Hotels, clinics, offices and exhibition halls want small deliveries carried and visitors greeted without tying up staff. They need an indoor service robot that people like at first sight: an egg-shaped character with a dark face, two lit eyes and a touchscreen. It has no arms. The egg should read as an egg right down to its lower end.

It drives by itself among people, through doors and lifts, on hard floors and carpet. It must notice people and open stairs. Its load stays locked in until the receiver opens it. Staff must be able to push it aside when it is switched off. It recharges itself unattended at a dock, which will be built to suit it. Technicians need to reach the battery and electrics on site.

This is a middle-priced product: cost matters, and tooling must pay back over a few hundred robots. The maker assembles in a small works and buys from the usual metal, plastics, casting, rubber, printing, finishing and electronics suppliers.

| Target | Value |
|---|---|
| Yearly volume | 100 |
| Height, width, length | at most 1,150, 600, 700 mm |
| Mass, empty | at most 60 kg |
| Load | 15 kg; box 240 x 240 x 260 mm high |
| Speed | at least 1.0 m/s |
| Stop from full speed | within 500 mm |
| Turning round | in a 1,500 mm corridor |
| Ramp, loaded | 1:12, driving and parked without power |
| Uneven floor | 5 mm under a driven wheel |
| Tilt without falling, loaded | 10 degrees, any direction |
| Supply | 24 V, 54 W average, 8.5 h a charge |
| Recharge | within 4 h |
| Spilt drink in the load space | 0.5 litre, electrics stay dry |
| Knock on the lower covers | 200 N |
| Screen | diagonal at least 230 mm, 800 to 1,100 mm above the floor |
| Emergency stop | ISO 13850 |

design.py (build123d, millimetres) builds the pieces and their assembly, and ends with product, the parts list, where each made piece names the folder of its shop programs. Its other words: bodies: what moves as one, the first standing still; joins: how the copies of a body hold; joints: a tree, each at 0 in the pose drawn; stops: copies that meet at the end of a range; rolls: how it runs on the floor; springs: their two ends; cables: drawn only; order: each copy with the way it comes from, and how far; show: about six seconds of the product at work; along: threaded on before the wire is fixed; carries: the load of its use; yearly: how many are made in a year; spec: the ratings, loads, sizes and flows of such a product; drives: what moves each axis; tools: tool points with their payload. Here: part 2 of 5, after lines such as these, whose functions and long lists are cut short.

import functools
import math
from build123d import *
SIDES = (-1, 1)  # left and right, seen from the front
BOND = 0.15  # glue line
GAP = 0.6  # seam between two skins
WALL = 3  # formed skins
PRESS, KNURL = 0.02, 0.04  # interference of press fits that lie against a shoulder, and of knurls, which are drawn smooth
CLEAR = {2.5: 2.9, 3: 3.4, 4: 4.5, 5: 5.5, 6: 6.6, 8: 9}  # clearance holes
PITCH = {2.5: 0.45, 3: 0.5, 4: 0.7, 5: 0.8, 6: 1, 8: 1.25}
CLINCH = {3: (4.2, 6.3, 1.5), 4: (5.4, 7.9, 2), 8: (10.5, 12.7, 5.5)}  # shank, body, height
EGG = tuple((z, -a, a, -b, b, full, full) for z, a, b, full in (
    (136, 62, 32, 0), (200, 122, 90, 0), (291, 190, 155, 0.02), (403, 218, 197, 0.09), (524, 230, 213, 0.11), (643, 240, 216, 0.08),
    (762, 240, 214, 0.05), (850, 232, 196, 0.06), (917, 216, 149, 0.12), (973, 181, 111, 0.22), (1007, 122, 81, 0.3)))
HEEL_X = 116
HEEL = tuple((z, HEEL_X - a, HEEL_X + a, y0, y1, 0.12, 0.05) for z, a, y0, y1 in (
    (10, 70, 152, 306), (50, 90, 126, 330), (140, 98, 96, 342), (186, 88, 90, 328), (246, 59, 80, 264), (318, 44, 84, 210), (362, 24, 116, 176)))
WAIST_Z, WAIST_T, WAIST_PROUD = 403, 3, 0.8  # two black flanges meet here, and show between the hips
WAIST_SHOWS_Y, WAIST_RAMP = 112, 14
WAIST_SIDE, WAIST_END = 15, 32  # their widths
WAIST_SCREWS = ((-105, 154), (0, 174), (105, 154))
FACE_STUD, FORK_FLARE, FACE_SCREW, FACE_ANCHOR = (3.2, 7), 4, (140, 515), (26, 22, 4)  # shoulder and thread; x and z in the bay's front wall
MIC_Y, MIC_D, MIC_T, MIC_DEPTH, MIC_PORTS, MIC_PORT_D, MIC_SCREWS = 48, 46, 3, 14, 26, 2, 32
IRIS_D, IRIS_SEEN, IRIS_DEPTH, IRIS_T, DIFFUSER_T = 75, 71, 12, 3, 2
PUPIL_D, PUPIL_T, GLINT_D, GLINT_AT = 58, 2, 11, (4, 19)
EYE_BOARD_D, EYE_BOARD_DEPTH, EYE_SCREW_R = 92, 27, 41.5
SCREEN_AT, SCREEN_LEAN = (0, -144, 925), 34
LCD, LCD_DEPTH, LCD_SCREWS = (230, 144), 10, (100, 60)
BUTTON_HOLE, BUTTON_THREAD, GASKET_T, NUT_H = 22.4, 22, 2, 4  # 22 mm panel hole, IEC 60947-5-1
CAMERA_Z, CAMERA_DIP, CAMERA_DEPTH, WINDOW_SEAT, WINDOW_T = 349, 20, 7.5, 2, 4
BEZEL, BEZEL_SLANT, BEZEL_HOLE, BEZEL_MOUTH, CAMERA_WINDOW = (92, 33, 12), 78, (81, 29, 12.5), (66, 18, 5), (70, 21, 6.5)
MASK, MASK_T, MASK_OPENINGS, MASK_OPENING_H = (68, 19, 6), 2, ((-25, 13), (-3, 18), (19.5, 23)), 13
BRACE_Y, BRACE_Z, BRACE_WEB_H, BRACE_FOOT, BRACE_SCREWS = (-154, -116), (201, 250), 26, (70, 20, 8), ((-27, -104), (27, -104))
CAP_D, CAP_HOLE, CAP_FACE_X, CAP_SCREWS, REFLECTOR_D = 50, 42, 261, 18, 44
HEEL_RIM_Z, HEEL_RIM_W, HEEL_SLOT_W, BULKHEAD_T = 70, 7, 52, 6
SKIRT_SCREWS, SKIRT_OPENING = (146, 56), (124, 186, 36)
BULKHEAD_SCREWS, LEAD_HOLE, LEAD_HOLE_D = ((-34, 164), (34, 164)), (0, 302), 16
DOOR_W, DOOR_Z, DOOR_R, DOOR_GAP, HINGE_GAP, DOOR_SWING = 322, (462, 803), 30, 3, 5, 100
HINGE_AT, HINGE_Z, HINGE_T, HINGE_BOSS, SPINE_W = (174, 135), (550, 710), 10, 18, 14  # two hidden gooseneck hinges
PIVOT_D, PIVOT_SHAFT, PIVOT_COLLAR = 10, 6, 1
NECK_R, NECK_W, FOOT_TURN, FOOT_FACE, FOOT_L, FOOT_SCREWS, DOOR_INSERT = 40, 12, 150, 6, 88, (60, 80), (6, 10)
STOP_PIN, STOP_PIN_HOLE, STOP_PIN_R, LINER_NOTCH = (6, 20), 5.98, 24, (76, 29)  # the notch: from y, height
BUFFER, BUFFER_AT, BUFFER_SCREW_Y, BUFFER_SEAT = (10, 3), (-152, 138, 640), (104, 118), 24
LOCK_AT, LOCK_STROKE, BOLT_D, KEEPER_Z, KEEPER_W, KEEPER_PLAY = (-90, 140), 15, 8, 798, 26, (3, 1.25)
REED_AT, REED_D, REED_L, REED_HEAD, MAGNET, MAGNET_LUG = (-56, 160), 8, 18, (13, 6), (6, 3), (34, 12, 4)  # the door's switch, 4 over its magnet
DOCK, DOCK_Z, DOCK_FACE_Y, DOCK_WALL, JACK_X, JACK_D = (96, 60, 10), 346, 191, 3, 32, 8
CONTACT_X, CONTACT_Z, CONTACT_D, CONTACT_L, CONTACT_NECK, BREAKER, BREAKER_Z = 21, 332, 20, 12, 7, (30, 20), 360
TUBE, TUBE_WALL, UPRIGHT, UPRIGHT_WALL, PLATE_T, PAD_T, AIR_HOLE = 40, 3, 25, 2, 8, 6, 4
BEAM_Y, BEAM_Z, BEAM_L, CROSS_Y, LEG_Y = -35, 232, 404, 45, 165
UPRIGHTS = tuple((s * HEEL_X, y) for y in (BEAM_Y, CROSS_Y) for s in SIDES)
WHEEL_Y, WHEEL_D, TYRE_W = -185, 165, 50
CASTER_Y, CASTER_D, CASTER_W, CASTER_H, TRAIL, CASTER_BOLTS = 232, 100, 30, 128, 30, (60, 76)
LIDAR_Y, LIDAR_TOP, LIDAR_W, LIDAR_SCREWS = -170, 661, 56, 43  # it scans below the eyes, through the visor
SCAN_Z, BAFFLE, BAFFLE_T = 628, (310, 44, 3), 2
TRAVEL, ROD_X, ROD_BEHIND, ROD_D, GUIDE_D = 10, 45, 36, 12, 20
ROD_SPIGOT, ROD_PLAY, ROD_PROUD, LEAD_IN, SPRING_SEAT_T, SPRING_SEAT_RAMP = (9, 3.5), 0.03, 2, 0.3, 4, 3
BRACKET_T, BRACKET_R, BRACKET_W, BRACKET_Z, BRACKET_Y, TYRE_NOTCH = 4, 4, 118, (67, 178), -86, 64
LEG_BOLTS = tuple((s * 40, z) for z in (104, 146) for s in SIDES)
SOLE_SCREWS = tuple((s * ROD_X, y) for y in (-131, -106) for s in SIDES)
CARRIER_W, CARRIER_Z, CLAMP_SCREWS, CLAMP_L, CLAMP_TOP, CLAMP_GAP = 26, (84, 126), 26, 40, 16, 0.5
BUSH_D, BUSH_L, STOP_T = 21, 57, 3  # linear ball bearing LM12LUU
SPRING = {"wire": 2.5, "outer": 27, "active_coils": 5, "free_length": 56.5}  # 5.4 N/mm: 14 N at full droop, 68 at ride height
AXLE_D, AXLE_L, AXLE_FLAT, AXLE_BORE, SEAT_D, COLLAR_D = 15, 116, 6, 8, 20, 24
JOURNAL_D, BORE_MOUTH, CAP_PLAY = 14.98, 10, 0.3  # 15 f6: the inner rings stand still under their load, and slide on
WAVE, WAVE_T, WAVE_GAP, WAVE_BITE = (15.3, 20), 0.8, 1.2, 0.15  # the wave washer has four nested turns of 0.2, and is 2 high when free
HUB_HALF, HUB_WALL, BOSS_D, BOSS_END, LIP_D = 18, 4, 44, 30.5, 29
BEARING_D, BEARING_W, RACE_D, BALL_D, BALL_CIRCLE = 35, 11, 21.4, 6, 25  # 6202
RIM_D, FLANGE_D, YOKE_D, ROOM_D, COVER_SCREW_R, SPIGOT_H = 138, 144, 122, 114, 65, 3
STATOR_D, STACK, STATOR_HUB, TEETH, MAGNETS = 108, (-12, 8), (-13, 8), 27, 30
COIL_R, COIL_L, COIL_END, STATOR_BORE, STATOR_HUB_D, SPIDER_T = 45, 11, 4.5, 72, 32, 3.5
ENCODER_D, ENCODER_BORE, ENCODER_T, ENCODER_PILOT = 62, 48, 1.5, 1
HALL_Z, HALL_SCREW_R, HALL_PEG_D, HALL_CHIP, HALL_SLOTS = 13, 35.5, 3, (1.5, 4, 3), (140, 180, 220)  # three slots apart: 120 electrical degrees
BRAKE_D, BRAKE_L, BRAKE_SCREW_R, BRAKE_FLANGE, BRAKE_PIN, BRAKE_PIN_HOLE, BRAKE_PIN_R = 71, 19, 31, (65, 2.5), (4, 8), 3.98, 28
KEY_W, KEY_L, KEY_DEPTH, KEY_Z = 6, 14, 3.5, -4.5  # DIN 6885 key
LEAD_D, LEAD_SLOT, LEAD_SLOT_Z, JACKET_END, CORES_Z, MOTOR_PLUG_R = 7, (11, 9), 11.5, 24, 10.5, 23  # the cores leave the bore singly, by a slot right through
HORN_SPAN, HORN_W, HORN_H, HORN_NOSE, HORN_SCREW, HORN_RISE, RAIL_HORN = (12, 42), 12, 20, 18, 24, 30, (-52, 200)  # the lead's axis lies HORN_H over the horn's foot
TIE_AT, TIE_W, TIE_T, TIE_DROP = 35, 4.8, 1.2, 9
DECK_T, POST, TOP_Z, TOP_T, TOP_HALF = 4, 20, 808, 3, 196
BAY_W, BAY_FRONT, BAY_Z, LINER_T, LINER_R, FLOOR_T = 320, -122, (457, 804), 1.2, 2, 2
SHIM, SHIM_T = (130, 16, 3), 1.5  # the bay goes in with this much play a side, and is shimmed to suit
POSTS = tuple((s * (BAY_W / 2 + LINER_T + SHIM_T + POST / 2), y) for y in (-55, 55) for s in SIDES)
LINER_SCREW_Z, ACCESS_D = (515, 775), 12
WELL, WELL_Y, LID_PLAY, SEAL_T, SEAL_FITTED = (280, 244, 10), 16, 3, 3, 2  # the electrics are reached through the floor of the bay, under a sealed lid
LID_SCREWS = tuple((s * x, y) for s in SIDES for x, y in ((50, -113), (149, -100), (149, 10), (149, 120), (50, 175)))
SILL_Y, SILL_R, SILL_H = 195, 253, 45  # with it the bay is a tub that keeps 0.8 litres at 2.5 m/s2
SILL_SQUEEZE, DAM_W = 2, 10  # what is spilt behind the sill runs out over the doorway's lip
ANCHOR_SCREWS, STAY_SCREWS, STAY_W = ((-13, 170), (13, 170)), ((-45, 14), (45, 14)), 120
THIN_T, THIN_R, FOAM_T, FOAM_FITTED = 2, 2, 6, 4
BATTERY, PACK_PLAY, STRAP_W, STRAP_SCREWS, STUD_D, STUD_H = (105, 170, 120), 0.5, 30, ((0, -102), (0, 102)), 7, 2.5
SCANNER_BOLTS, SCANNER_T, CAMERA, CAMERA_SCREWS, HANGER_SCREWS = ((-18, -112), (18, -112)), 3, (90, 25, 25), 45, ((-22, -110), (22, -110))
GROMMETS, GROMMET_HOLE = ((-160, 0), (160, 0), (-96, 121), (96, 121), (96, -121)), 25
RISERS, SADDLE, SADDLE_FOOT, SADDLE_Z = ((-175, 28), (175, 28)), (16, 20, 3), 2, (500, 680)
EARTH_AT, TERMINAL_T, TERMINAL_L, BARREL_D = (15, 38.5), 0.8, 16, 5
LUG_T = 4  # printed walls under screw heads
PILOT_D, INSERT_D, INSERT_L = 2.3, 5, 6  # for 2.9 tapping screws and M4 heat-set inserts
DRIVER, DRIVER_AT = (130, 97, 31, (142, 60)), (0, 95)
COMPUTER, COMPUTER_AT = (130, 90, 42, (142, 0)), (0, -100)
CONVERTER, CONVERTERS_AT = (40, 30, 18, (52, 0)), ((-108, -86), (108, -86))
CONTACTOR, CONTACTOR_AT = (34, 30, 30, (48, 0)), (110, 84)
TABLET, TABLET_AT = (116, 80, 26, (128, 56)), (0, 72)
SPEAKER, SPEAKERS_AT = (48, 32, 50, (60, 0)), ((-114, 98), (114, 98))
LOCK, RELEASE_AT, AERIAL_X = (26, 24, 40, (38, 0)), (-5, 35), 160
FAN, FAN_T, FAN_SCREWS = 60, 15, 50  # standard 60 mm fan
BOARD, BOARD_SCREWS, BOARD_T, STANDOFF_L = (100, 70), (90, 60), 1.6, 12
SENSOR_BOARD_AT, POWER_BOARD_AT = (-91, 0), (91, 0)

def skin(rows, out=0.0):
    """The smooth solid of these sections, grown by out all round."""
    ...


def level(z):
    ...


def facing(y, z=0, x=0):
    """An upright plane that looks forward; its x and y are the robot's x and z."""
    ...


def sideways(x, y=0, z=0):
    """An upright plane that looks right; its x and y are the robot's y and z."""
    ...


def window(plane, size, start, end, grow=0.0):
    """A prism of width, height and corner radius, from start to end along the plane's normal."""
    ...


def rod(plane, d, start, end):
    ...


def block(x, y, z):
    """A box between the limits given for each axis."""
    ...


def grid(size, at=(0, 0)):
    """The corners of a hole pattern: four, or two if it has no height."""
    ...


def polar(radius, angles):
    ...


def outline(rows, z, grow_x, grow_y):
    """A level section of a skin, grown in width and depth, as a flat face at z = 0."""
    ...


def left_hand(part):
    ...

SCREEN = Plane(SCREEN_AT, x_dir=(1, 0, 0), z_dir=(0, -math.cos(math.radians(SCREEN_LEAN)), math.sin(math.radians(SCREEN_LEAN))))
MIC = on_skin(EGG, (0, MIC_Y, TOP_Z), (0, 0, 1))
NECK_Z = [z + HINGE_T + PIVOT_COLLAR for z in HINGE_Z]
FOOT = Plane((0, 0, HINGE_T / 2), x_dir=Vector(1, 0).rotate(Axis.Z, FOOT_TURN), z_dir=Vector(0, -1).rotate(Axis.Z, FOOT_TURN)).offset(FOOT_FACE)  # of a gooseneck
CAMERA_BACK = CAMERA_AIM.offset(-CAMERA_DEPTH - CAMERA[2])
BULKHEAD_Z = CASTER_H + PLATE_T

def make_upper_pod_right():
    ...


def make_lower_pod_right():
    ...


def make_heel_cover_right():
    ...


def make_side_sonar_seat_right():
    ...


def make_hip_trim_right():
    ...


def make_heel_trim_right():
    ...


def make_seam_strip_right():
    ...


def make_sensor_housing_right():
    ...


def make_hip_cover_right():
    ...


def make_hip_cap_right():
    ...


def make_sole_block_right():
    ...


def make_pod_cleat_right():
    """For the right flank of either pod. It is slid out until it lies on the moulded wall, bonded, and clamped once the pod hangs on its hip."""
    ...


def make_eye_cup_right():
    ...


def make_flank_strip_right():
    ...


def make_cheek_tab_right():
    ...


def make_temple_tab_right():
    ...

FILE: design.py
def make_keeper():
    x, y = LOCK_AT
    with BuildPart() as keeper:
        with BuildSketch(sideways(x, y, KEEPER_Z)):  # the ramp lifts the bolt as the door shuts
            Polygon((-36, -17), (5, -17), (30, -32), (70, -32), (70, 0), (-9, 0), (-36, -14), align=None)
        extrude(amount=KEEPER_W / 2, both=True)
        add(skin(EGG, -WALL - BOND), mode=Mode.INTERSECT)
        with BuildSketch(Plane((x, y, KEEPER_Z))):
            SlotOverall(*(BOLT_D + 2 * play for play in KEEPER_PLAY))
        extrude(amount=-20, mode=Mode.SUBTRACT)
        add(window(Plane((REED_AT[0] + (MAGNET_LUG[1] - MAGNET_LUG[0]) / 2, REED_AT[1], KEEPER_Z)), MAGNET_LUG, -2 * LUG_T, 0))
        add(rod(Plane((*REED_AT, KEEPER_Z)), MAGNET[0] + 0.2, -MAGNET[1], 0), mode=Mode.SUBTRACT)
    return keeper.part


def make_door_stop():
    (x, y, z), wall, front = BUFFER_AT, -BAY_W / 2, BUFFER_SCREW_Y[0] - 8
    with BuildPart() as stop:
        with BuildSketch(level(z)) as plan:
            Polygon((wall, front), (wall + LUG_T, front), (wall + LUG_T, y - 15), (x + 7, y - 7), (x + 7, y), (wall, y), align=None)
            fillet([v for v in plan.vertices() if v.X > wall], 1.5)
        extrude(amount=BUFFER_SEAT / 2, both=True)
        add([rod(sideways(wall, at, z), CLEAR[4], 0, LUG_T) for at in BUFFER_SCREW_Y], mode=Mode.SUBTRACT)
    return stop.part


def make_door_strike():
    x, y, z = BUFFER_AT
    with BuildPart() as strike:
        add(window(facing(y + BUFFER[1], z, x + 2), (BUFFER[0] + 4, BUFFER_SEAT, 3), -60, 0))
        add(skin(EGG, -WALL - BOND), mode=Mode.INTERSECT)
    return strike.part


def make_shell_anchor():
    with BuildPart() as anchor:
        with BuildSketch(level(TOP_Z + TOP_T)):
            with Locations((0, ANCHOR_SCREWS[0][1] - 7)):
                RectangleRounded(2 * ANCHOR_SCREWS[1][0] + 14, 50, 4, align=(Align.CENTER, Align.MIN))
            with Locations(*ANCHOR_SCREWS):
                Circle(INSERT_D / 2, mode=Mode.SUBTRACT)
        extrude(amount=12)
        add(skin(EGG, -WALL - BOND), mode=Mode.INTERSECT)
    return anchor.part


@functools.cache
def make_face_anchor_right():
    """Bonded in the face while that stands on its studs; a screw through the bay's front wall keeps the face home."""
    wall = facing(BAY_FRONT - LINER_T, FACE_SCREW[1], FACE_SCREW[0])
    with BuildPart() as anchor:
        add(window(wall, FACE_ANCHOR, 0, 80))
        add(skin(EGG, -WALL - BOND), mode=Mode.INTERSECT)
        add(rod(wall, INSERT_D, 0, 2 * INSERT_L), mode=Mode.SUBTRACT)
    return anchor.part


def make_microphone_seat():
    with BuildPart() as seat:
        with BuildSketch(MIC):
            Circle(MIC_D / 2)
            with GridLocations(MIC_PORTS, MIC_PORTS, 2, 2):
                Circle(MIC_PORT_D, mode=Mode.SUBTRACT)
            with GridLocations(MIC_SCREWS, 0, 2, 1):
                Circle(PILOT_D / 2, mode=Mode.SUBTRACT)
        extrude(amount=-MIC_DEPTH)
        add(skin(EGG, -WALL - BOND), mode=Mode.INTERSECT)
    return seat.part


def make_waist_strip():
    """Half a ring, bonded into the rim of each body shell; its edge shows between the hips."""
    with BuildPart() as strip:
        with BuildSketch():
            add(outline(EGG, WAIST_Z, WAIST_PROUD, WAIST_PROUD))
            with Locations((0, WAIST_SHOWS_Y + GAP)):
                Rectangle(600, 300, align=(Align.CENTER, Align.MIN), mode=Mode.INTERSECT)
            add(outline(EGG, WAIST_Z, -WALL - 1, -WALL - 1))
            add(outline(EGG, WAIST_Z, -WAIST_SIDE, -WAIST_END), mode=Mode.SUBTRACT)
            with Locations((0, GAP / 2)):
                Rectangle(600, 300, align=(Align.CENTER, Align.MIN), mode=Mode.INTERSECT)
            with Locations(*WAIST_SCREWS):
                Circle(CLEAR[4] / 2, mode=Mode.SUBTRACT)
        extrude(amount=WAIST_T)
    return strip.part


def make_face_strip():
    """The face's waist strip. Its forks slide under the heads of three studs in the deck"""
    fork = STUD_D + 0.6
    with BuildPart() as strip:
        add(make_waist_strip())
        with BuildSketch():
            with Locations(*WAIST_SCREWS):
                Circle(fork / 2)
                Polygon((fork / 2, 0), (-fork / 2, 0), (-fork / 2 - FORK_FLARE, -WAIST_END), (fork / 2 + FORK_FLARE, -WAIST_END), align=None)
        extrude(amount=WAIST_T, mode=Mode.SUBTRACT)
    return strip.part


def make_heel_bulkhead():
    with BuildPart() as bulkhead:
        with BuildSketch():
            add(Pos(-HEEL_X, 0) * outline(HEEL, BULKHEAD_Z, -GAP, -GAP))
            with Locations((0, LEG_Y + HEEL_SLOT_W / 2)):
                RectangleRounded(HEEL_SLOT_W, 200, 6, align=(Align.CENTER, Align.MAX), mode=Mode.SUBTRACT)
            with Locations(*BULKHEAD_SCREWS, *grid(SKIRT_SCREWS, (0, CASTER_Y))):
                Circle(INSERT_D / 2, mode=Mode.SUBTRACT)
            with Locations(*grid(CASTER_BOLTS, (0, CASTER_Y))):  # room for the bolts' tips
                Circle(CLEAR[8] / 2, mode=Mode.SUBTRACT)
            with Locations(LEAD_HOLE):
                Circle(LEAD_HOLE_D / 2, mode=Mode.SUBTRACT)
        extrude(amount=BULKHEAD_T)
    return bulkhead.part


def make_upper_pod_left():
    return left_hand(make_upper_pod_right())


def make_lower_pod_left():
    return left_hand(make_lower_pod_right())


def make_heel_cover_left():
    return left_hand(make_heel_cover_right())


def make_hip_trim_left():
    return left_hand(make_hip_trim_right())


def make_heel_trim_left():
    return left_hand(make_heel_trim_right())


def make_seam_strip_left():
    return left_hand(make_seam_strip_right())


def make_sensor_housing_left():
    return left_hand(make_sensor_housing_right())


def make_hip_cover_left():
    return left_hand(make_hip_cover_right())


def make_hip_cap_left():
    return left_hand(make_hip_cap_right())


def make_sole_block_left():
    return left_hand(make_sole_block_right())


def make_pod_cleat_left():
    return left_hand(make_pod_cleat_right())


def make_side_sonar_seat_left():
    return left_hand(make_side_sonar_seat_right())


def make_face_anchor_left():
    return left_hand(make_face_anchor_right())


def make_flank_strip_left():
    return left_hand(make_flank_strip_right())


def make_eye_cup_left():
    return left_hand(make_eye_cup_right())


def make_cheek_tab_left():
    return left_hand(make_cheek_tab_right())


def make_temple_tab_left():
    return left_hand(make_temple_tab_right())


# ---------------------------------------------------------------- eyes, windows and soft pieces

def disc(d, thickness, bore=0.0, bore_at=(0, 0)):
    with BuildPart() as ring:
        with BuildSketch():
            Circle(d / 2)
            if bore:
                with Locations(bore_at):
                    Circle(bore / 2, mode=Mode.SUBTRACT)
        extrude(amount=thickness)
    return ring.part


def slab(size, thickness, *holes):
    """A plate of width, height and corner radius, with holes given as (diameter, places)."""
    with BuildPart() as plate:
        with BuildSketch():
            RectangleRounded(*size)
            for d, places in holes:
                with Locations(*places):
                    Circle(d / 2, mode=Mode.SUBTRACT)
        extrude(amount=thickness)
    return plate.part


def turned(profile):
    """The solid of a profile of (diameter, z) corners about z."""
    with BuildPart(mode=Mode.PRIVATE) as body:
        with BuildSketch(Plane.XZ):
            Polygon(*((d / 2, z) for d, z in profile), align=None)
        revolve(axis=Axis.Z)
    return body.part


def make_iris():
    return disc(IRIS_D, IRIS_T, GLINT_D + 0.2, GLINT_AT)


def make_diffuser():
    return disc(IRIS_D, DIFFUSER_T)


def make_pupil():
    with BuildPart() as pupil:
        add(disc(PUPIL_D, PUPIL_T))
        fillet(pupil.edges().sort_by(Axis.Z)[-1], PUPIL_T - 0.6)
        with Locations((*GLINT_AT, PUPIL_T)):
            Hole(GLINT_D / 2 + 0.1)
    return pupil.part


def make_light_pipe():
    """Leads white light from the diffuser through iris and pupil, and clocks the one on the other."""
    return disc(GLINT_D, IRIS_T + PUPIL_T)


def make_camera_window():
    return slab(CAMERA_WINDOW, WINDOW_T)


def make_camera_mask():
    """Seals the camera to its window, and keeps the projector's light out of the lenses."""
    with BuildPart() as mask:
        with BuildSketch():
            RectangleRounded(*MASK)
            for x, width in MASK_OPENINGS:
                with Locations((x, 0)):
                    RectangleRounded(width, MASK_OPENING_H, 3, mode=Mode.SUBTRACT)
        extrude(amount=MASK_T)
    return mask.part


def make_scanner_baffle():
    """Matt black, on the polished liner: it swallows the scanner's rearward beam and what the visor throws back."""
    return slab(BAFFLE, BAFFLE_T)


def make_stop_washer():
    return disc(GUIDE_D, STOP_T, ROD_D + 0.6)


def make_button_gasket():
    return disc(30, GASKET_T, BUTTON_HOLE)


def make_battery_pad():
    return slab((STRAP_W, BATTERY[1] - 16, 3), FOAM_T)


def make_eye_board():
    with BuildPart() as board:
        with BuildSketch():
            Circle(EYE_BOARD_D / 2)
            with PolarLocations(EYE_SCREW_R, 3, 90):
                Circle(1.6, mode=Mode.SUBTRACT)
        extrude(amount=BOARD_T)
    return board.part


def make_power_board():
    return slab((*BOARD, 3), BOARD_T, (3.2, grid(BOARD_SCREWS)))


def make_sensor_board():
    return slab((*BOARD, 2), BOARD_T, (3.2, grid(BOARD_SCREWS)))


CONTACT_PROFILE = ((0, -DOCK_WALL), (CONTACT_NECK, -DOCK_WALL), (CONTACT_NECK, 0), (CONTACT_D, 0), (CONTACT_D, CONTACT_L - 2), (CONTACT_D - 4, CONTACT_L), (0, CONTACT_L))
CONTACT_TAP = 7


def make_dock_contact():
    """Its neck passes the wall, so that the terminal is clamped metal to metal."""
    with BuildPart() as contact:
        add(turned(CONTACT_PROFILE))
        add(tap_hole(level(-DOCK_WALL), 4, CONTACT_TAP), mode=Mode.SUBTRACT)
    return contact.part


# ---------------------------------------------------------------- welded frame

AXLE_Z, ROD_Y = WHEEL_D / 2, WHEEL_Y + ROD_BEHIND
DECK_Z, FRAME_BOTTOM, FRAME_TOP, BEAM_BACK = WAIST_Z - WAIST_T, BEAM_Z - TUBE / 2, BEAM_Z + TUBE / 2, BEAM_Y + TUBE / 2
RAIL_L, CROSS_L, STUB_L = LEG_Y + TUBE / 2 - BEAM_BACK, 2 * HEEL_X - TUBE, BEAM_BACK - BRACKET_Y - PLATE_T
HEEL_POST_L, UPRIGHT_L, POST_L = FRAME_BOTTOM - BULKHEAD_Z, DECK_Z - DECK_T - PAD_T - FRAME_TOP, TOP_Z - DECK_Z
POST_TAP, ROD_TAP, DRUM_TAP = 15, 13, 10
RAIL_TAPS = [Plane((s * TUBE / 2, RAIL_HORN[1] - FRAME_BOTTOM + TUBE / 2, BEAM_BACK - RAIL_HORN[0]), z_dir=(-s, 0, 0)) for s in SIDES]


def tap_hole(mouth, size, depth):
    """A blind tapped hole along the plane's normal; its drill goes two pitches deeper."""
    core, end = round(size - PITCH[size], 1), depth + 2 * PITCH[size]
    return mouth * turned(((0, 0), (size, 0), (size, depth), (core, depth), (core, end), (0, end + 0.3 * core)))


def tube(length, size=TUBE, wall=TUBE_WALL, hole=0.0, at=()):
    with BuildPart() as section:
        with BuildSketch():
            RectangleRounded(size, size, 1.5 * wall)
            RectangleRounded(size - 2 * wall, size - 2 * wall, 0.5 * wall, mode=Mode.SUBTRACT)
        extrude(amount=length)
        for z in at:
            add(rod(facing(0, z), hole, -size, size), mode=Mode.SUBTRACT)
    return section.part


def make_hip_beam():
    return tube(BEAM_L)


def make_heel_rail():
    return tube(RAIL_L)


def make_cross_tube():
    return tube(CROSS_L, hole=AIR_HOLE, at=[CROSS_L / 2])


def make_leg_rail():
    with BuildPart() as rail:
        add(tube(STUB_L))
        add([rod(mouth, 4, 0, TUBE_WALL) for mouth in RAIL_TAPS], mode=Mode.SUBTRACT)
    return rail.part


def make_heel_post():
    return tube(HEEL_POST_L, hole=AIR_HOLE, at=[HEEL_POST_L / 2])


def make_upright():
    return tube(UPRIGHT_L, UPRIGHT, UPRIGHT_WALL)


def make_upright_pad():
    return slab((UPRIGHT + 9, UPRIGHT + 9, 4), PAD_T, (6, [(0, 0)]))


def make_beam_end():
    return slab((TUBE - 2, TUBE - 2, 4), PAD_T, (4, grid((CAP_SCREWS, 0))))


def make_leg_plate():
    """Its neck keeps the cut edge away from the moving loop of the motor's lead."""
    half, neck, low, shoulder = BRACKET_W / 2 - 2, TUBE / 2 + 6, LEG_BOLTS[0][1] - 14, LEG_BOLTS[-1][1] + 14
    flank = ((half, low), (half, shoulder), (neck, RAIL_HORN[1]), (neck, FRAME_BOTTOM + 6))
    with BuildPart() as plate:
        with BuildSketch() as face:
            Polygon(*flank, *[(-x, z) for x, z in reversed(flank)], align=None)
            fillet(face.vertices(), 5)
            with Locations(*LEG_BOLTS):
                Circle(CLEAR[8] / 2, mode=Mode.SUBTRACT)
        extrude(amount=PLATE_T)
    return plate.part


def make_caster_plate():
    front, back = LEG_Y - TUBE / 2 - 6, CASTER_Y + CASTER_BOLTS[1] / 2 + 14
    with BuildPart() as plate:
        with BuildSketch():
            with Locations((0, (front + back) / 2)):
                RectangleRounded(CASTER_BOLTS[0] + 28, back - front, 14)
            with Locations(*grid(CASTER_BOLTS, (0, CASTER_Y))):
                Circle(8 / 2, mode=Mode.SUBTRACT)
            with Locations(*BULKHEAD_SCREWS):
                Circle(CLEAR[4] / 2, mode=Mode.SUBTRACT)
        extrude(amount=PLATE_T)
    return plate.part


# ---------------------------------------------------------------- sheet metal
# A fold: the plane of its section, the corners of its middle line, thickness, inside radius

BATTERY_Z = FRAME_TOP + THIN_T
HALF_T, WEB_Y, WALL_X = THIN_T / 2, BRACKET_Y - BRACKET_T / 2, (BAY_W + LINER_T) / 2
TRAY_X, STRAP_Y, STRAP_END = BATTERY[0] / 2 + PACK_PLAY + HALF_T, BATTERY[1] / 2 + PACK_PLAY + HALF_T, STRAP_SCREWS[1][1] + 9
STRAP_LOW, STRAP_HIGH = BATTERY_Z + HALF_T, BATTERY_Z + BATTERY[2] + FOAM_FITTED + HALF_T
HANGER_Z, HANGER_TIP = DECK_Z - DECK_T - HALF_T, CAMERA_BACK.from_local_coords((0, -12, -HALF_T))
HANGER_Y = HANGER_TIP.Y - (HANGER_Z - HANGER_TIP.Z) * math.tan(math.radians(CAMERA_DIP))
STAY_TOP, STAY_KNEE = (SCREEN.from_local_coords((0, v, -LCD_DEPTH - HALF_T)) for v in (LCD_SCREWS[1] / 2 + 10, -LCD_SCREWS[1] / 2 - 18))
STAY_Z = TOP_Z + TOP_T + HALF_T
LEG_FOLD = (Plane.YZ, ((ROD_Y - 11, BRACKET_Z[0] + BRACKET_T / 2), (WEB_Y, BRACKET_Z[0] + BRACKET_T / 2),
                       (WEB_Y, BRACKET_Z[1] - BRACKET_T / 2), (ROD_Y - 14, BRACKET_Z[1] - BRACKET_T / 2)), BRACKET_T, BRACKET_R)
TRAY_FOLD = (Plane.XZ, ((-TRAY_X, FRAME_TOP + 25), (-TRAY_X, FRAME_TOP + HALF_T), (TRAY_X, FRAME_TOP + HALF_T), (TRAY_X, FRAME_TOP + 25)), THIN_T, THIN_R)
STRAP_FOLD = (Plane.YZ, ((-STRAP_END, STRAP_LOW), (-STRAP_Y, STRAP_LOW), (-STRAP_Y, STRAP_HIGH), (STRAP_Y, STRAP_HIGH), (STRAP_Y, STRAP_LOW),
                         (STRAP_END, STRAP_LOW)), THIN_T, THIN_R)
SCANNER_HIGH, SCANNER_LOW, SCANNER_WEB_Y = TOP_Z + TOP_T + SCANNER_T / 2, LIDAR_TOP + SCANNER_T / 2, BAY_FRONT - 11
SCANNER_FOLD = (Plane.YZ, ((SCANNER_BOLTS[0][1] + 12, SCANNER_HIGH), (SCANNER_WEB_Y, SCANNER_HIGH), (SCANNER_WEB_Y, SCANNER_LOW),
                           (LIDAR_Y - LIDAR_W / 2, SCANNER_LOW)), SCANNER_T, SCANNER_T)
HANGER_FOLD = (Plane.YZ, ((HANGER_SCREWS[0][1] + 9, HANGER_Z), (HANGER_Y, HANGER_Z), (HANGER_TIP.Y, HANGER_TIP.Z)), THIN_T, THIN_R)
STAY_FOLD = (Plane.YZ, ((STAY_TOP.Y, STAY_TOP.Z), (STAY_KNEE.Y, STAY_KNEE.Z),
                        (STAY_KNEE.Y + (STAY_KNEE.Z - STAY_Z) / math.tan(math.radians(SCREEN_LEAN)), STAY_Z), (STAY_SCREWS[0][1] + 9, STAY_Z)), THIN_T, THIN_R)
LINER_FOLD = (level(sum(BAY_Z) / 2), ((-WALL_X, 155), (-WALL_X, BAY_FRONT - LINER_T / 2), (WALL_X, BAY_FRONT - LINER_T / 2), (WALL_X, 155)), LINER_T, LINER_R)
HINGE_SCREWS = [(y, z + HINGE_T / 2) for z in HINGE_Z for _, y in POSTS[::2]]
LINER_EDGE = ((143, BAY_Z[0]), (154, 530), (154, 720), (145, BAY_Z[1]))  # y, z: follows the rear shell
SILL_CENTRE, SILL_HALF, LID_Z = (0, SILL_Y - SILL_R), math.degrees(math.asin(BAY_W / 2 / SILL_R)), BAY_Z[0] + SEAL_FITTED


def folded(fold, width):
    plane, corners, thickness, radius = fold
    with BuildPart(mode=Mode.PRIVATE) as sheet:
        with BuildSketch(plane):
            with BuildLine():
                FilletPolyline(*corners, radius=radius + thickness / 2)
            trace(line_width=thickness)
        extrude(amount=width / 2, both=True)
    return sheet.part


def make_leg_bracket():
    """The seats of both rods are reamed in line through both flanges after bending."""
    with BuildPart() as bracket:
        add(folded(LEG_FOLD, BRACKET_W))
        add(window(facing(0, BRACKET_Z[0]), (TYRE_NOTCH, 40, 5), 0, 300), mode=Mode.SUBTRACT)
        add(window(Plane((0, WHEEL_Y, BRACKET_Z[1])), (TYRE_W + 8, 104, 10), -BRACKET_T, 0), mode=Mode.SUBTRACT)
        for at, d in ROD_SEATS:
            add(Pos(at) * turned(((0, 0), (d + 2 * LEAD_IN, 0), (d, -LEAD_IN), (d, -BRACKET_T), (0, -BRACKET_T))), mode=Mode.SUBTRACT)
        add([rod(Plane((x, y, BRACKET_Z[0])), CLINCH[4][0], 0, BRACKET_T) for x, y in SOLE_SCREWS], mode=Mode.SUBTRACT)
        add([rod(Plane((x, y, BRACKET_Z[1])), CLEAR[4], -BRACKET_T, 0) for x, y in BRACE_SCREWS], mode=Mode.SUBTRACT)
        add([rod(facing(BRACKET_Y, z, x), CLINCH[8][0], 0, BRACKET_T) for x, z in LEG_BOLTS], mode=Mode.SUBTRACT)
    return bracket.part

def make_battery_tray():
    quarter = ((TRAY_X + 5, 52), (TRAY_X - 12, 52), (STRAP_W / 2 + 5, STRAP_END + 2))
    half = (*quarter, *((-x, y) for x, y in reversed(quarter)))
    with BuildPart() as tray:
        add(folded(TRAY_FOLD, 2 * STRAP_END + 10))
        with BuildSketch(level(FRAME_TOP - 1)):
            Polygon(*half, *((-x, -y) for x, y in half), align=None)
            with Locations(*STRAP_SCREWS):
                Circle(CLINCH[4][0] / 2, mode=Mode.SUBTRACT)
        extrude(amount=40, mode=Mode.INTERSECT)
    return tray.part


def make_battery_strap():
    with BuildPart() as strap:
        add(folded(STRAP_FOLD, STRAP_W))
        with Locations((*STRAP_SCREWS[1], BATTERY_Z + THIN_T)):
            Hole(CLEAR[4] / 2)
        with BuildSketch(Plane((0, -STRAP_END, BATTERY_Z))):  # a fork under the stud's head: the thumb screw alone frees pack and strap, which slide out rearward
            SlotCenterToCenter(2 * (STRAP_END + STRAP_SCREWS[0][1]) + 2, STUD_D + 0.6, rotation=90)
        extrude(amount=THIN_T, mode=Mode.SUBTRACT)
    return strap.part


def make_scanner_bracket():
    with BuildPart() as bracket:
        add(folded(SCANNER_FOLD, LIDAR_W))
        with Locations(*((x, y, SCANNER_HIGH) for x, y in SCANNER_BOLTS)):
            Hole(CLEAR[4] / 2)
        with Locations(*((x, y, LIDAR_TOP + SCANNER_T) for x, y in grid((LIDAR_SCREWS, LIDAR_SCREWS), (0, LIDAR_Y)))):
            Hole(CLEAR[2.5] / 2)
    return bracket.part


def make_camera_hanger():
    with BuildPart() as hanger:
        add(folded(HANGER_FOLD, CAMERA_SCREWS + 21))
        with BuildSketch(CAMERA_BACK):
            with GridLocations(CAMERA_SCREWS, 0, 2, 1):
                Circle(CLEAR[3] / 2)
        extrude(amount=2 * THIN_T, both=True, mode=Mode.SUBTRACT)
        with Locations(*((x, y, DECK_Z) for x, y in HANGER_SCREWS)):
            Hole(CLEAR[3] / 2)
    return hanger.part


def make_screen_stay():
    with BuildPart() as stay:
        add(folded(STAY_FOLD, STAY_W))
        with BuildSketch(SCREEN):
            with Locations(*grid(LCD_SCREWS)):
                Circle(CLEAR[3] / 2)
        extrude(amount=-LCD_DEPTH - 2 * THIN_T, mode=Mode.SUBTRACT)
        with Locations(*((x, y, STAY_Z) for x, y in STAY_SCREWS)):
            Hole(CLINCH[4][0] / 2)
    return stay.part


def make_liner():
    """Bent and welded: the bay is too deep to form from plastic sheet."""
    with BuildPart() as liner:
        add(folded(LINER_FOLD, BAY_Z[1] - BAY_Z[0]))
        with BuildSketch(Plane.YZ):
            Polygon((BAY_FRONT - 9, BAY_Z[0]), *LINER_EDGE, (BAY_FRONT - 9, BAY_Z[1]), align=None)
            with Locations(*((y, z) for _, y in POSTS[::2] for z in LINER_SCREW_Z)):
                Circle(CLEAR[4] / 2, mode=Mode.SUBTRACT)
        extrude(amount=BAY_W, both=True, mode=Mode.INTERSECT)
        with BuildSketch(Plane.YZ):  # the hinges' side
            with Locations(*((LINER_NOTCH[0], z - PIVOT_COLLAR / 2) for z in NECK_Z)):
                RectangleRounded(100, LINER_NOTCH[1], 5, align=(Align.MIN, Align.CENTER))
            with Locations(*HINGE_SCREWS):
                Circle(CLEAR[4] / 2)
        extrude(amount=BAY_W, mode=Mode.SUBTRACT)
        add([rod(sideways(-BAY_W / 2, y, BUFFER_AT[2]), CLINCH[4][0], -3, 1) for y in BUFFER_SCREW_Y], mode=Mode.SUBTRACT)
        add([rod(facing(BAY_FRONT, FACE_SCREW[1], s * FACE_SCREW[0]), CLEAR[5], -1, 3) for s in SIDES], mode=Mode.SUBTRACT)
    return liner.part


def bay_plate(z, half, thickness, *holes):
    """A plate across the bay whose rear edge follows the shell."""
    with BuildPart() as plate:
        with BuildSketch():
            add(outline(EGG, z, -WALL - 3, -WALL - 3))
            with Locations((0, BAY_FRONT - 5)):
                RectangleRounded(2 * half, 400, 3, align=(Align.CENTER, Align.MIN), mode=Mode.INTERSECT)
            for d, places in holes:
                with Locations(*places):
                    Circle(d / 2, mode=Mode.SUBTRACT)
        extrude(amount=thickness)
    return plate.part


def make_bay_floor():
    with BuildPart() as floor:
        add(bay_plate(BAY_Z[0], BAY_W / 2 + LINER_T, FLOOR_T, (ACCESS_D, WAIST_SCREWS), (CLINCH[4][0], LID_SCREWS)))
        add(window(Plane((0, WELL_Y, 0)), WELL, 0, FLOOR_T), mode=Mode.SUBTRACT)
    return floor.part


def make_bay_sill():
    with BuildPart() as sill:
        with BuildSketch(Plane.XZ.rotated((0, 0, 90 - SILL_HALF))):
            with Locations((SILL_R, 0)):
                Rectangle(FLOOR_T, SILL_H, align=(Align.MAX, Align.MIN))
        revolve(axis=Axis.Z, revolution_arc=2 * SILL_HALF)
    return sill.part


def behind_sill(start, end):
    """Closed-cell foam that fills the gap between sill and rear shell from x = start to end; the shell squeezes it."""
    with BuildPart() as foam:
        with BuildSketch():
            add(outline(EGG, DOOR_Z[0], SILL_SQUEEZE - WALL, SILL_SQUEEZE - WALL))
            with Locations((start, 0)):
                Rectangle(end - start, 300, align=Align.MIN, mode=Mode.INTERSECT)
            with Locations(SILL_CENTRE):
                Circle(SILL_R, mode=Mode.SUBTRACT)
        extrude(amount=FOAM_T)
    return foam.part


def make_sill_seal():
    return behind_sill(-BAY_W / 2, BAY_W / 2)


def make_sill_dam():
    return behind_sill(BAY_W / 2 - DAM_W, BAY_W / 2)


def lid_plate(thickness):
    """A plate that lies within the bay's walls and sill."""
    with BuildPart() as plate:
        with BuildSketch() as plan:
            with Locations(SILL_CENTRE):
                Circle(SILL_R - FLOOR_T - LID_PLAY)
            with Locations((0, BAY_FRONT + LID_PLAY)):
                Rectangle(BAY_W - 2 * LID_PLAY, 400, align=(Align.CENTER, Align.MIN), mode=Mode.INTERSECT)
            fillet(plan.vertices(), 6)
            with Locations(*LID_SCREWS):
                Circle(CLEAR[4] / 2, mode=Mode.SUBTRACT)
        extrude(amount=thickness)
    return plate.part


def make_bay_lid():
    return lid_plate(FLOOR_T)


def make_lid_seal():
    """Closed-cell foam. It lies round the well and over the floor's three key holes; the lid's screws end in blind nuts."""
    with BuildPart() as seal:
        add(lid_plate(SEAL_T))
        add(window(Plane((0, WELL_Y, 0)), WELL, 0, SEAL_T), mode=Mode.SUBTRACT)
    return seal.part


def make_liner_shim():
    return slab(SHIM, SHIM_T, (CLEAR[5], [(y, 0) for _, y in POSTS[::2]]))


DECK_UNIT_SCREWS = [at for unit, places in ((DRIVER, [DRIVER_AT]), (COMPUTER, [COMPUTER_AT]), (CONVERTER, CONVERTERS_AT), (CONTACTOR, [CONTACTOR_AT]))
                    for place in places for at in grid(unit[3], place)]
TOP_UNIT_SCREWS = [at for unit, places in ((TABLET, [TABLET_AT]), (SPEAKER, SPEAKERS_AT), (LOCK, [LOCK_AT])) for place in places for at in grid(unit[3], place)]
TOP_NUTS = [*TOP_UNIT_SCREWS, *SCANNER_BOLTS]
SHELL_SCREWS = [(x, s * y) for s in SIDES for x, y in WAIST_SCREWS]
DECK_TAPS = [*DECK_UNIT_SCREWS, *SHELL_SCREWS, EARTH_AT, *grid((FAN_SCREWS, FAN_SCREWS))]
STANDOFFS = grid(BOARD_SCREWS, SENSOR_BOARD_AT) + grid(BOARD_SCREWS, POWER_BOARD_AT)


def make_top_plate():
    return bay_plate(TOP_Z, TOP_HALF, TOP_T, (CLEAR[5], POSTS + STAY_SCREWS), (CLEAR[4], ANCHOR_SCREWS), (CLINCH[4][0], TOP_NUTS), (BOLT_D + 2, [LOCK_AT]),
                     (REED_D + 0.4, [REED_AT]), (GROMMET_HOLE, RISERS))


def make_deck():
    with BuildPart() as deck:
        with BuildSketch():
            add(outline(EGG, DECK_Z - DECK_T, -WALL - 2, -WALL - 2))
            for d, places in ((CLEAR[6], UPRIGHTS), (CLEAR[5], POSTS), (4, DECK_TAPS), (3, HANGER_SCREWS), (CLINCH[3][0], STANDOFFS), (GROMMET_HOLE, GROMMETS),
                              (FAN - 4, [(0, 0)])):
                with Locations(*places):
                    Circle(d / 2, mode=Mode.SUBTRACT)
        extrude(amount=DECK_T)
    return deck.part


def make_post():
    with BuildPart() as post:
        Box(POST, POST, POST_L, align=(Align.CENTER, Align.CENTER, Align.MIN))
        add([tap_hole(Plane.XY, 5, POST_TAP), tap_hole(-level(POST_L), 5, POST_TAP)], mode=Mode.SUBTRACT)
        add([rod(sideways(0, 0, z - DECK_Z), 4, -POST, POST) for z in LINER_SCREW_Z], mode=Mode.SUBTRACT)
        add([rod(sideways(0, 0, z - DECK_Z), CLEAR[4], -POST, POST) for _, z in HINGE_SCREWS[::2]], mode=Mode.SUBTRACT)
    return post.part


# ---------------------------------------------------------------- door hinges

SPINE_X = POSTS[1][0] + POST / 2
SPINE_TAPS = [sideways(SPINE_X, y, HINGE_T / 2) for _, y in POSTS[::2]]
FOOT_HOLES = [-Plane(FOOT.location * Pos(u, 0)) for u in FOOT_SCREWS]
STOP_PIN_AT = Vector(*HINGE_AT) + Vector(-(NECK_W + STOP_PIN[0]) / 2, -STOP_PIN_R).rotate(Axis.Z, -DOOR_SWING)  # the open gooseneck's spoke lies against it


def make_hinge_arm():
    """Screwed to both right posts; carries the pivot and the stop pin."""
    end, pivot = POSTS[-1][1] + POST / 2, Vector(*HINGE_AT)
    knee = Vector(SPINE_X + SPINE_W / 2, end + SPINE_W)
    with BuildPart() as arm:
        with BuildSketch():
            for a, b in ((Vector(knee.X, -end), knee), (knee, pivot), (pivot, STOP_PIN_AT)):
                SlotCenterPoint((a + b) / 2, b, SPINE_W)
            with Locations(pivot):
                Circle(HINGE_BOSS / 2)
                Circle(PIVOT_D / 2, mode=Mode.SUBTRACT)
            with Locations(STOP_PIN_AT):
                Circle(STOP_PIN_HOLE / 2, mode=Mode.SUBTRACT)
        extrude(amount=HINGE_T)
        add([rod(mouth, 4, 0, SPINE_W) for mouth in SPINE_TAPS], mode=Mode.SUBTRACT)
    return arm.part


def make_gooseneck():
    """About its pivot. The bow swings round the edge of the doorway."""
    with BuildPart() as neck:
        with BuildSketch() as plan:
            Circle(NECK_R + NECK_W)
            Circle(NECK_R, mode=Mode.SUBTRACT)
            with Locations((NECK_W / 2, 0)):
                Rectangle(200, 200, align=(Align.MAX, Align.CENTER), mode=Mode.INTERSECT)
            with Locations(Rot(0, 0, FOOT_TURN) * Pos(NECK_R, -FOOT_FACE)):
                Rectangle(200, 200, align=(Align.CENTER, Align.MIN), mode=Mode.INTERSECT)
                with Locations((NECK_W / 2, 0)):
                    Rectangle(FOOT_L - NECK_R - NECK_W / 2, NECK_W, align=Align.MIN)
            Rectangle(NECK_W, NECK_R + NECK_W / 2, align=(Align.CENTER, Align.MAX))
            Circle(HINGE_BOSS / 2)
            fillet(plan.vertices(), 3)
            Circle(PIVOT_SHAFT / 2, mode=Mode.SUBTRACT)
        extrude(amount=HINGE_T)
        add([rod(mouth, CLEAR[5], 0, NECK_W) for mouth in FOOT_HOLES], mode=Mode.SUBTRACT)
    return neck.part


def make_pivot_shaft():
    top, collar = HINGE_T + PIVOT_COLLAR, PIVOT_D - 1
    return turned(((0, -1), (collar, -1), (collar, -0.1), (PIVOT_SHAFT, -0.1), (PIVOT_SHAFT, HINGE_T), (collar, HINGE_T), (collar, top),
                   (PIVOT_SHAFT + KNURL, top), (PIVOT_SHAFT + KNURL, top + HINGE_T - 0.5), (PIVOT_SHAFT - 1, top + HINGE_T), (0, top + HINGE_T)))


def make_dowel(d, length):
    return turned(((0, 0), (0.8 * d, 0), (d, 0.1 * d), (d, length - 0.1 * d), (0.8 * d, length), (0, length)))


def make_buffer():
    return turned(((0, 0), (BUFFER[0], 0), (0.84 * BUFFER[0], -BUFFER[1]), (0, -BUFFER[1])))


# ---------------------------------------------------------------- springing

ROD_FOOT, ROD_HEAD = BRACKET_Z[0] + BRACKET_T, BRACKET_Z[1] - BRACKET_T
ROD_L, SLEEVE_Z, SPRING_TOP = BRACKET_Z[1] + ROD_PROUD - ROD_FOOT, CARRIER_Z[0] + BUSH_L + TRAVEL + STOP_T, ROD_HEAD - SPRING_SEAT_T
SPIGOT_D, SPIGOT_END = ROD_SPIGOT[0] - ROD_PLAY, -ROD_SPIGOT[1]
ROD_PROFILE = ((0, SPIGOT_END), (SPIGOT_D - 1, SPIGOT_END), (SPIGOT_D, SPIGOT_END + 0.5), (SPIGOT_D, 0), (ROD_D - 2 * LEAD_IN, 0), (ROD_D, LEAD_IN),
               (ROD_D, ROD_L - 0.5), (ROD_D - 1, ROD_L), (0, ROD_L))  # ground shaft 12 h6
ROD_SEATS = [((s * ROD_X, ROD_Y, z), d) for s in SIDES for z, d in ((BRACKET_Z[1], ROD_D + ROD_PLAY), (ROD_FOOT, ROD_SPIGOT[0]))]  # 12 F8 and 9 H7
HORN_TAP = sideways(-CARRIER_W / 2, *polar(HORN_SCREW, [HORN_RISE])[0])
CAP_W = CARRIER_W - 4
SPRING_L = SPRING_TOP - CARRIER_Z[1]
BOSS_Z, BOSS_Y, JAW_Z = [z - AXLE_Z for z in CARRIER_Z], (ROD_BEHIND - CARRIER_W / 2, ROD_BEHIND + CARRIER_W / 2), CLAMP_GAP - AXLE_FLAT


def make_guide_rod():
    """Goes in from above. One screw draws its shoulder onto the lower flange; its head floats in the upper one, so the bracket's height is free."""
    with BuildPart() as guide:
        add(turned(ROD_PROFILE))
        add(tap_hole(level(SPIGOT_END), 5, ROD_TAP), mode=Mode.SUBTRACT)
    return guide.part


def make_stop_sleeve():
    """Backs the upper stop washer, and guides and seats the spring. With the carrier at full droop, its ramp leads the spring in under the flange."""
    bore, rim, seat, top = ROD_D + 0.3, SPRING["outer"], SPRING_TOP - SLEEVE_Z, ROD_HEAD - SLEEVE_Z
    return turned(((bore, 0), (GUIDE_D, 0), (GUIDE_D, seat), (rim, seat), (rim, top - SPRING_SEAT_RAMP), (rim - 2 * SPRING_SEAT_RAMP, top), (bore + 2, top), (bore, top - 1)))


def make_spring():
    return disc(SPRING["outer"], SPRING_L, SPRING["outer"] - 2 * SPRING["wire"])


def make_carrier():
    """About the axle's centre. Its seat is shallower than the axle's flat, so that the cap squeezes."""
    with BuildPart() as carrier:
        with BuildSketch(Plane.YZ) as side:
            Polygon((-CLAMP_L / 2, JAW_Z), (CLAMP_L / 2 - 2, JAW_Z), (CLAMP_L / 2 - 2, BOSS_Z[0]), (BOSS_Y[1], BOSS_Z[0]), (BOSS_Y[1], BOSS_Z[1]),
                    (BOSS_Y[0], BOSS_Z[1]), (BOSS_Y[0], CLAMP_TOP), (-CLAMP_L / 2, CLAMP_TOP), align=None)
            fillet([side.vertices().sort_by_distance((y, z))[0] for y, z in ((CLAMP_L / 2 - 2, BOSS_Z[0]), (BOSS_Y[0], CLAMP_TOP))], 4.5)
            with Locations((0, -AXLE_D / 2)):
                SlotCenterToCenter(AXLE_D, JOURNAL_D + 0.04, rotation=90, mode=Mode.SUBTRACT)
        extrude(amount=CARRIER_W / 2, both=True)
        with Locations(*((0, s * CLAMP_SCREWS / 2, CLAMP_TOP) for s in SIDES)):
            Hole(CLEAR[6] / 2)
        with Locations(Pos(0, ROD_BEHIND, BOSS_Z[1]), Pos(0, ROD_BEHIND, BOSS_Z[0]) * Rot(180, 0, 0)):
            CounterSinkHole(BUSH_D / 2, BUSH_D / 2 + 0.5, counter_sink_angle=90)
        add(rod(HORN_TAP, 4, 0, CARRIER_W), mode=Mode.SUBTRACT)
    return carrier.part


def make_clamp_cap():
    return slab((CAP_W, CLAMP_L + 2, 4), PLATE_T, (6, [(0, s * CLAMP_SCREWS / 2) for s in SIDES]))


def make_bush():
    bore, outer = ROD_D + 0.04, BUSH_D - 0.03
    return turned(((bore, 0), (outer - 0.6, 0), (outer, 0.5), (outer, BUSH_L - 0.5), (outer - 0.6, BUSH_L), (bore, BUSH_L)))


def tie_loop(grow):
    """The outline of a cable tie round horn and lead, across the lead."""
    with BuildSketch(mode=Mode.PRIVATE) as loop:
        with Locations((0, HORN_H - TIE_DROP - grow)):
            Rectangle(HORN_W + 2 * grow, TIE_DROP + LEAD_D / 2 + 2 * grow, align=(Align.CENTER, Align.MIN))
        fillet(loop.vertices().group_by(Axis.Y)[-1], HORN_W / 2 - 1.5 + grow)
    return loop.sketch


def make_lead_horn():
    """The motor's lead is tied into its groove. On the carrier, its nose turns the lead out of the axle's bore without touching the edge."""
    with BuildPart() as horn:
        with BuildSketch(Plane.XZ) as side:
            with Locations((HORN_SPAN[0], 0)):
                Rectangle(HORN_SPAN[1] - HORN_SPAN[0], HORN_H - 1, align=Align.MIN)
            fillet(side.vertices().sort_by_distance((0, HORN_H))[0], HORN_NOSE)
        extrude(amount=HORN_W / 2, both=True)
        add(rod(sideways(0, 0, HORN_H), LEAD_D, *HORN_SPAN), mode=Mode.SUBTRACT)
        with Locations((TIE_AT, 0, HORN_H - TIE_DROP)):
            Box(TIE_W + 0.7, HORN_W, 2 * TIE_T, align=(Align.CENTER, Align.CENTER, Align.MAX), mode=Mode.SUBTRACT)
        with Locations((HORN_SCREW, 0, HORN_H)):
            CounterBoreHole(CLEAR[4] / 2, 4.1, HORN_H - LUG_T)
    return horn.part


def make_cable_tie():
    with BuildPart() as tie:
        with BuildSketch(sideways(TIE_AT)):
            add(tie_loop(TIE_T))
            add(tie_loop(0), mode=Mode.SUBTRACT)
        extrude(amount=TIE_W / 2, both=True)
    return tie.part


# ---------------------------------------------------------------- hub motor: z runs inboard, x points down

HUB_FACE, BEARING_END, FLAT_FROM = HUB_HALF + HUB_WALL, HUB_HALF + BEARING_W, ROD_X - CAP_W / 2 - CAP_PLAY  # the flats' ends centre the wheel between the caps
AXLE_PROFILE = ((0, -AXLE_L / 2), (JOURNAL_D - 1.6, -AXLE_L / 2), (JOURNAL_D, 0.8 - AXLE_L / 2), (JOURNAL_D, WAVE_GAP - HUB_HALF), (SEAT_D, WAVE_GAP - HUB_HALF),
                (SEAT_D, STATOR_HUB[0] - 3), (COLLAR_D, STATOR_HUB[0] - 3), (COLLAR_D, STATOR_HUB[0]), (SEAT_D, STATOR_HUB[0]), (SEAT_D, HUB_HALF - 0.5),
                (SEAT_D - 1, HUB_HALF), (JOURNAL_D, HUB_HALF), (JOURNAL_D, AXLE_L / 2 - 0.8), (JOURNAL_D - 1.6, AXLE_L / 2), (0, AXLE_L / 2))
HUB_OUTSIDE = ((LIP_D, BOSS_END), (BOSS_D - 2, BOSS_END), (BOSS_D, BOSS_END - 1), (BOSS_D, HUB_FACE + 3), (BOSS_D + 6, HUB_FACE), (FLANGE_D - 1, HUB_FACE),
               (FLANGE_D, HUB_FACE - 0.5), (FLANGE_D, HUB_HALF))
BEARING_SEAT = ((BEARING_D + 1, HUB_HALF), (BEARING_D - PRESS, HUB_HALF + 0.5), (BEARING_D - PRESS, BEARING_END), (LIP_D, BEARING_END))  # 35 N7: the outer ring turns, in aluminium
DRUM_RIM = ((RIM_D, HUB_HALF), (RIM_D, 0.5 - HUB_HALF), (RIM_D - 1, -HUB_HALF))
DRUM_BORE = ((YOKE_D + 1, -HUB_HALF), (YOKE_D, 0.5 - HUB_HALF), (YOKE_D, 1 - STACK[0]), (ROOM_D, 1 - STACK[0]), (ROOM_D, HUB_HALF))
SPIGOT = ((YOKE_D - 0.06, HUB_HALF), (YOKE_D - 0.06, HUB_HALF - SPIGOT_H + 0.5), (YOKE_D - 1.06, HUB_HALF - SPIGOT_H))
COVER_BORE = ((ROOM_D, HUB_HALF - SPIGOT_H), (ROOM_D, HUB_HALF - ENCODER_PILOT), (ENCODER_D + 0.06, HUB_HALF - ENCODER_PILOT), (ENCODER_D + 0.06, HUB_HALF))
COVER_SCREWS, BRAKE_PINS, BRAKE_SCREWS = polar(COVER_SCREW_R, range(0, 360, 60)), polar(BRAKE_PIN_R, range(0, 360, 120)), polar(BRAKE_SCREW_R, range(30, 360, 120))
HALL_SCREWS, HALL_PEGS = polar(HALL_SCREW_R, range(90, 360, 120)), polar(HALL_SCREW_R, (120, 300))
HALL_SEATS = [Rot(0, 0, a) * Pos((STATOR_D - HALL_CHIP[0]) / 2 - 0.1, 0, STACK[1] - 2.5) for a in HALL_SLOTS]
SPIDER_Z = STACK[1] - SPIDER_T
BRAKE_FACE = SPIDER_Z - BRAKE_L


def make_axle():
    with BuildPart() as axle:
        add(turned(AXLE_PROFILE))
        add([block((AXLE_FLAT, AXLE_D), (-AXLE_D, AXLE_D), sorted((s * FLAT_FROM, s * AXLE_L))) for s in SIDES], mode=Mode.SUBTRACT)
        with BuildSketch(sideways(SEAT_D / 2 - KEY_DEPTH, 0, KEY_Z)):
            SlotOverall(KEY_L, KEY_W, rotation=90)
        extrude(amount=KEY_W, mode=Mode.SUBTRACT)
        with BuildSketch(sideways(0, 0, LEAD_SLOT_Z)):  # the lead's way out, deburred
            SlotOverall(*LEAD_SLOT, rotation=90)
        extrude(amount=SEAT_D, both=True, mode=Mode.SUBTRACT)
        with Locations(level(AXLE_L / 2)):
            CounterSinkHole(AXLE_BORE / 2, BORE_MOUTH / 2, AXLE_L / 2 - LEAD_SLOT_Z, 60)
    return axle.part


def make_lead_potting():
    """Soft resin between jacket and bore: it seals the hub, and keeps every tug from the cores."""
    return disc(AXLE_BORE, AXLE_L / 2 - JACKET_END - 4, LEAD_D)


def make_bearing_inner_ring():
    with BuildPart() as ring:
        add(disc(RACE_D, BEARING_W, AXLE_D))
        with Locations(level(BEARING_W / 2)):
            Torus(BALL_CIRCLE / 2, BALL_D / 2 + 0.05, mode=Mode.SUBTRACT)
    return ring.part


def make_bearing_outer_ring():
    with BuildPart() as ring:
        add(disc(BEARING_D, BEARING_W, RACE_D + 0.1))
        with Locations(level(BEARING_W / 2)):
            Torus(BALL_CIRCLE / 2, BALL_D / 2)
    return ring.part


def make_wave_washer():
    """Three waves. It preloads both bearings through the floating inner ring, and takes up the scatter of the turned lengths."""
    swing, turns = (WAVE_GAP - WAVE_T) / 2 + WAVE_BITE, range(0, 360, 15)
    rims = [Edge.make_spline([Vector(*polar(d / 2, [a])[0], (WAVE_GAP - WAVE_T) / 2 + swing * math.cos(math.radians(3 * a))) for a in turns],
                             periodic=True, parameters=list(range(len(turns) + 1))) for d in WAVE]
    with BuildPart() as washer:
        add(Solid.extrude(Face.make_surface_from_curves(*rims), (0, 0, WAVE_T)))
    return washer.part


def make_drum():
    """Drawn like the cover, boss up, and fitted the other way round."""
    with BuildPart() as drum:
        add(turned(HUB_OUTSIDE + DRUM_RIM + DRUM_BORE + BEARING_SEAT))
        add([tap_hole(Plane((x, y, -HUB_HALF)), 4, DRUM_TAP) for x, y in COVER_SCREWS], mode=Mode.SUBTRACT)
        with Locations(*((x, y, HUB_FACE) for x, y in BRAKE_PINS)):
            Hole(BRAKE_PIN_HOLE / 2)
    return drum.part


def make_hub_cover():
    with BuildPart() as cover:
        add(turned(HUB_OUTSIDE + SPIGOT + COVER_BORE + BEARING_SEAT))
        with Locations(*((x, y, HUB_FACE) for x, y in COVER_SCREWS)):
            Hole(CLEAR[4] / 2)
    return cover.part


def make_stator():
    middle, stack = sum(STACK) / 2, STACK[1] - STACK[0]
    with BuildPart() as stator:
        with BuildSketch(level(STACK[0])):  # laminations
            Circle(STATOR_D / 2)
            Circle(STATOR_D / 2 - 2.5, mode=Mode.SUBTRACT)
            with PolarLocations(STATOR_D / 2 - 1, TEETH, 180 / TEETH):
                Rectangle(6, 2, mode=Mode.SUBTRACT)
            Circle(STATOR_BORE / 2 + 3)
            with PolarLocations(COIL_R, TEETH):
                Rectangle(15, 4)
            Circle(STATOR_BORE / 2, mode=Mode.SUBTRACT)
        extrude(amount=stack)
        with Locations(*HALL_SEATS):  # notches in the tooth tips
            Box(HALL_CHIP[0] + 0.3, HALL_CHIP[1] + 0.2, 2 * HALL_CHIP[2], mode=Mode.SUBTRACT)
        with Locations((0, 0, middle)), PolarLocations(COIL_R, TEETH):  # coils
            Box(COIL_L, 8.2, stack + 2 * COIL_END)
        add([rod(Plane.XY, STATOR_BORE + 2, SPIDER_Z, STACK[1]), rod(Plane.XY, STATOR_HUB_D, *STATOR_HUB)])
        add([rod(Plane((x, y, 0)), 6, STACK[1], HALL_Z) for x, y in HALL_SCREWS + HALL_PEGS])
        add([rod(Plane((x, y, HALL_Z)), HALL_PEG_D - 0.05, 0, 2) for x, y in HALL_PEGS])
        add([rod(Plane((x, y, 0)), 3, STACK[1], HALL_Z) for x, y in HALL_SCREWS], mode=Mode.SUBTRACT)
        with BuildSketch(level(SPIDER_Z)):  # for the brake's screws and socket
            with Locations(*BRAKE_SCREWS):
                Circle(CLEAR[3] / 2)
            with Locations((-MOTOR_PLUG_R - 3, 3)):
                Circle(5)
        extrude(amount=SPIDER_T, mode=Mode.SUBTRACT)
        add([rod(Plane.XY, SEAT_D - PRESS, *STATOR_HUB), block((0, SEAT_D / 2 + 2.8), (-KEY_W / 2, KEY_W / 2), STATOR_HUB)], mode=Mode.SUBTRACT)
    return stator.part


def make_brake_body():
    """Centred on the stator's hub. Its springs clamp the disc until its coil is fed."""
    with BuildPart() as body:
        add([rod(Plane.XY, BRAKE_D, BRAKE_FACE, SPIDER_Z), block((-MOTOR_PLUG_R - 6, -MOTOR_PLUG_R), (0.3, 5.7), (SPIDER_Z, HALL_Z - 0.5))])
        add([rod(level(BRAKE_FACE), d, *span) for d, span in ((STATOR_HUB_D + 0.05, (0, BRAKE_L)), (38.1, (0, 2)), (57, (2, 5)))], mode=Mode.SUBTRACT)
        add([rod(Plane((x, y, SPIDER_Z)), 3, -6, 0) for x, y in BRAKE_SCREWS], mode=Mode.SUBTRACT)
    return body.part


def make_brake_disc():
    """Its flange floats on three pins of the drum."""
    flange, thickness = BRAKE_FLANGE
    with BuildPart() as plate:
        add([rod(level(BRAKE_FACE), d, *span) for d, span in ((flange, (-0.5 - thickness, -0.5)), (38, (-0.5, 2.1)), (56, (2.1, 4.9)))])
        with Locations(level(BRAKE_FACE)):
            Hole(STATOR_HUB_D / 2 + 0.5)
        add([rod(Plane((x, y, BRAKE_FACE)), BRAKE_PIN[0] + 0.2, -5, 0) for x, y in BRAKE_PINS], mode=Mode.SUBTRACT)
    return plate.part


def make_rotor():
    with BuildPart() as rotor:
        with BuildSketch(level(STACK[0] - 1)):
            Circle(YOKE_D / 2 - 0.03)
            Circle(STATOR_D / 2 + 3.5, mode=Mode.SUBTRACT)
            with PolarLocations(STATOR_D / 2 + 2.3, MAGNETS):
                Rectangle(3.4, 10.5)
        extrude(amount=STACK[1] - STACK[0] + 2)
    return rotor.part
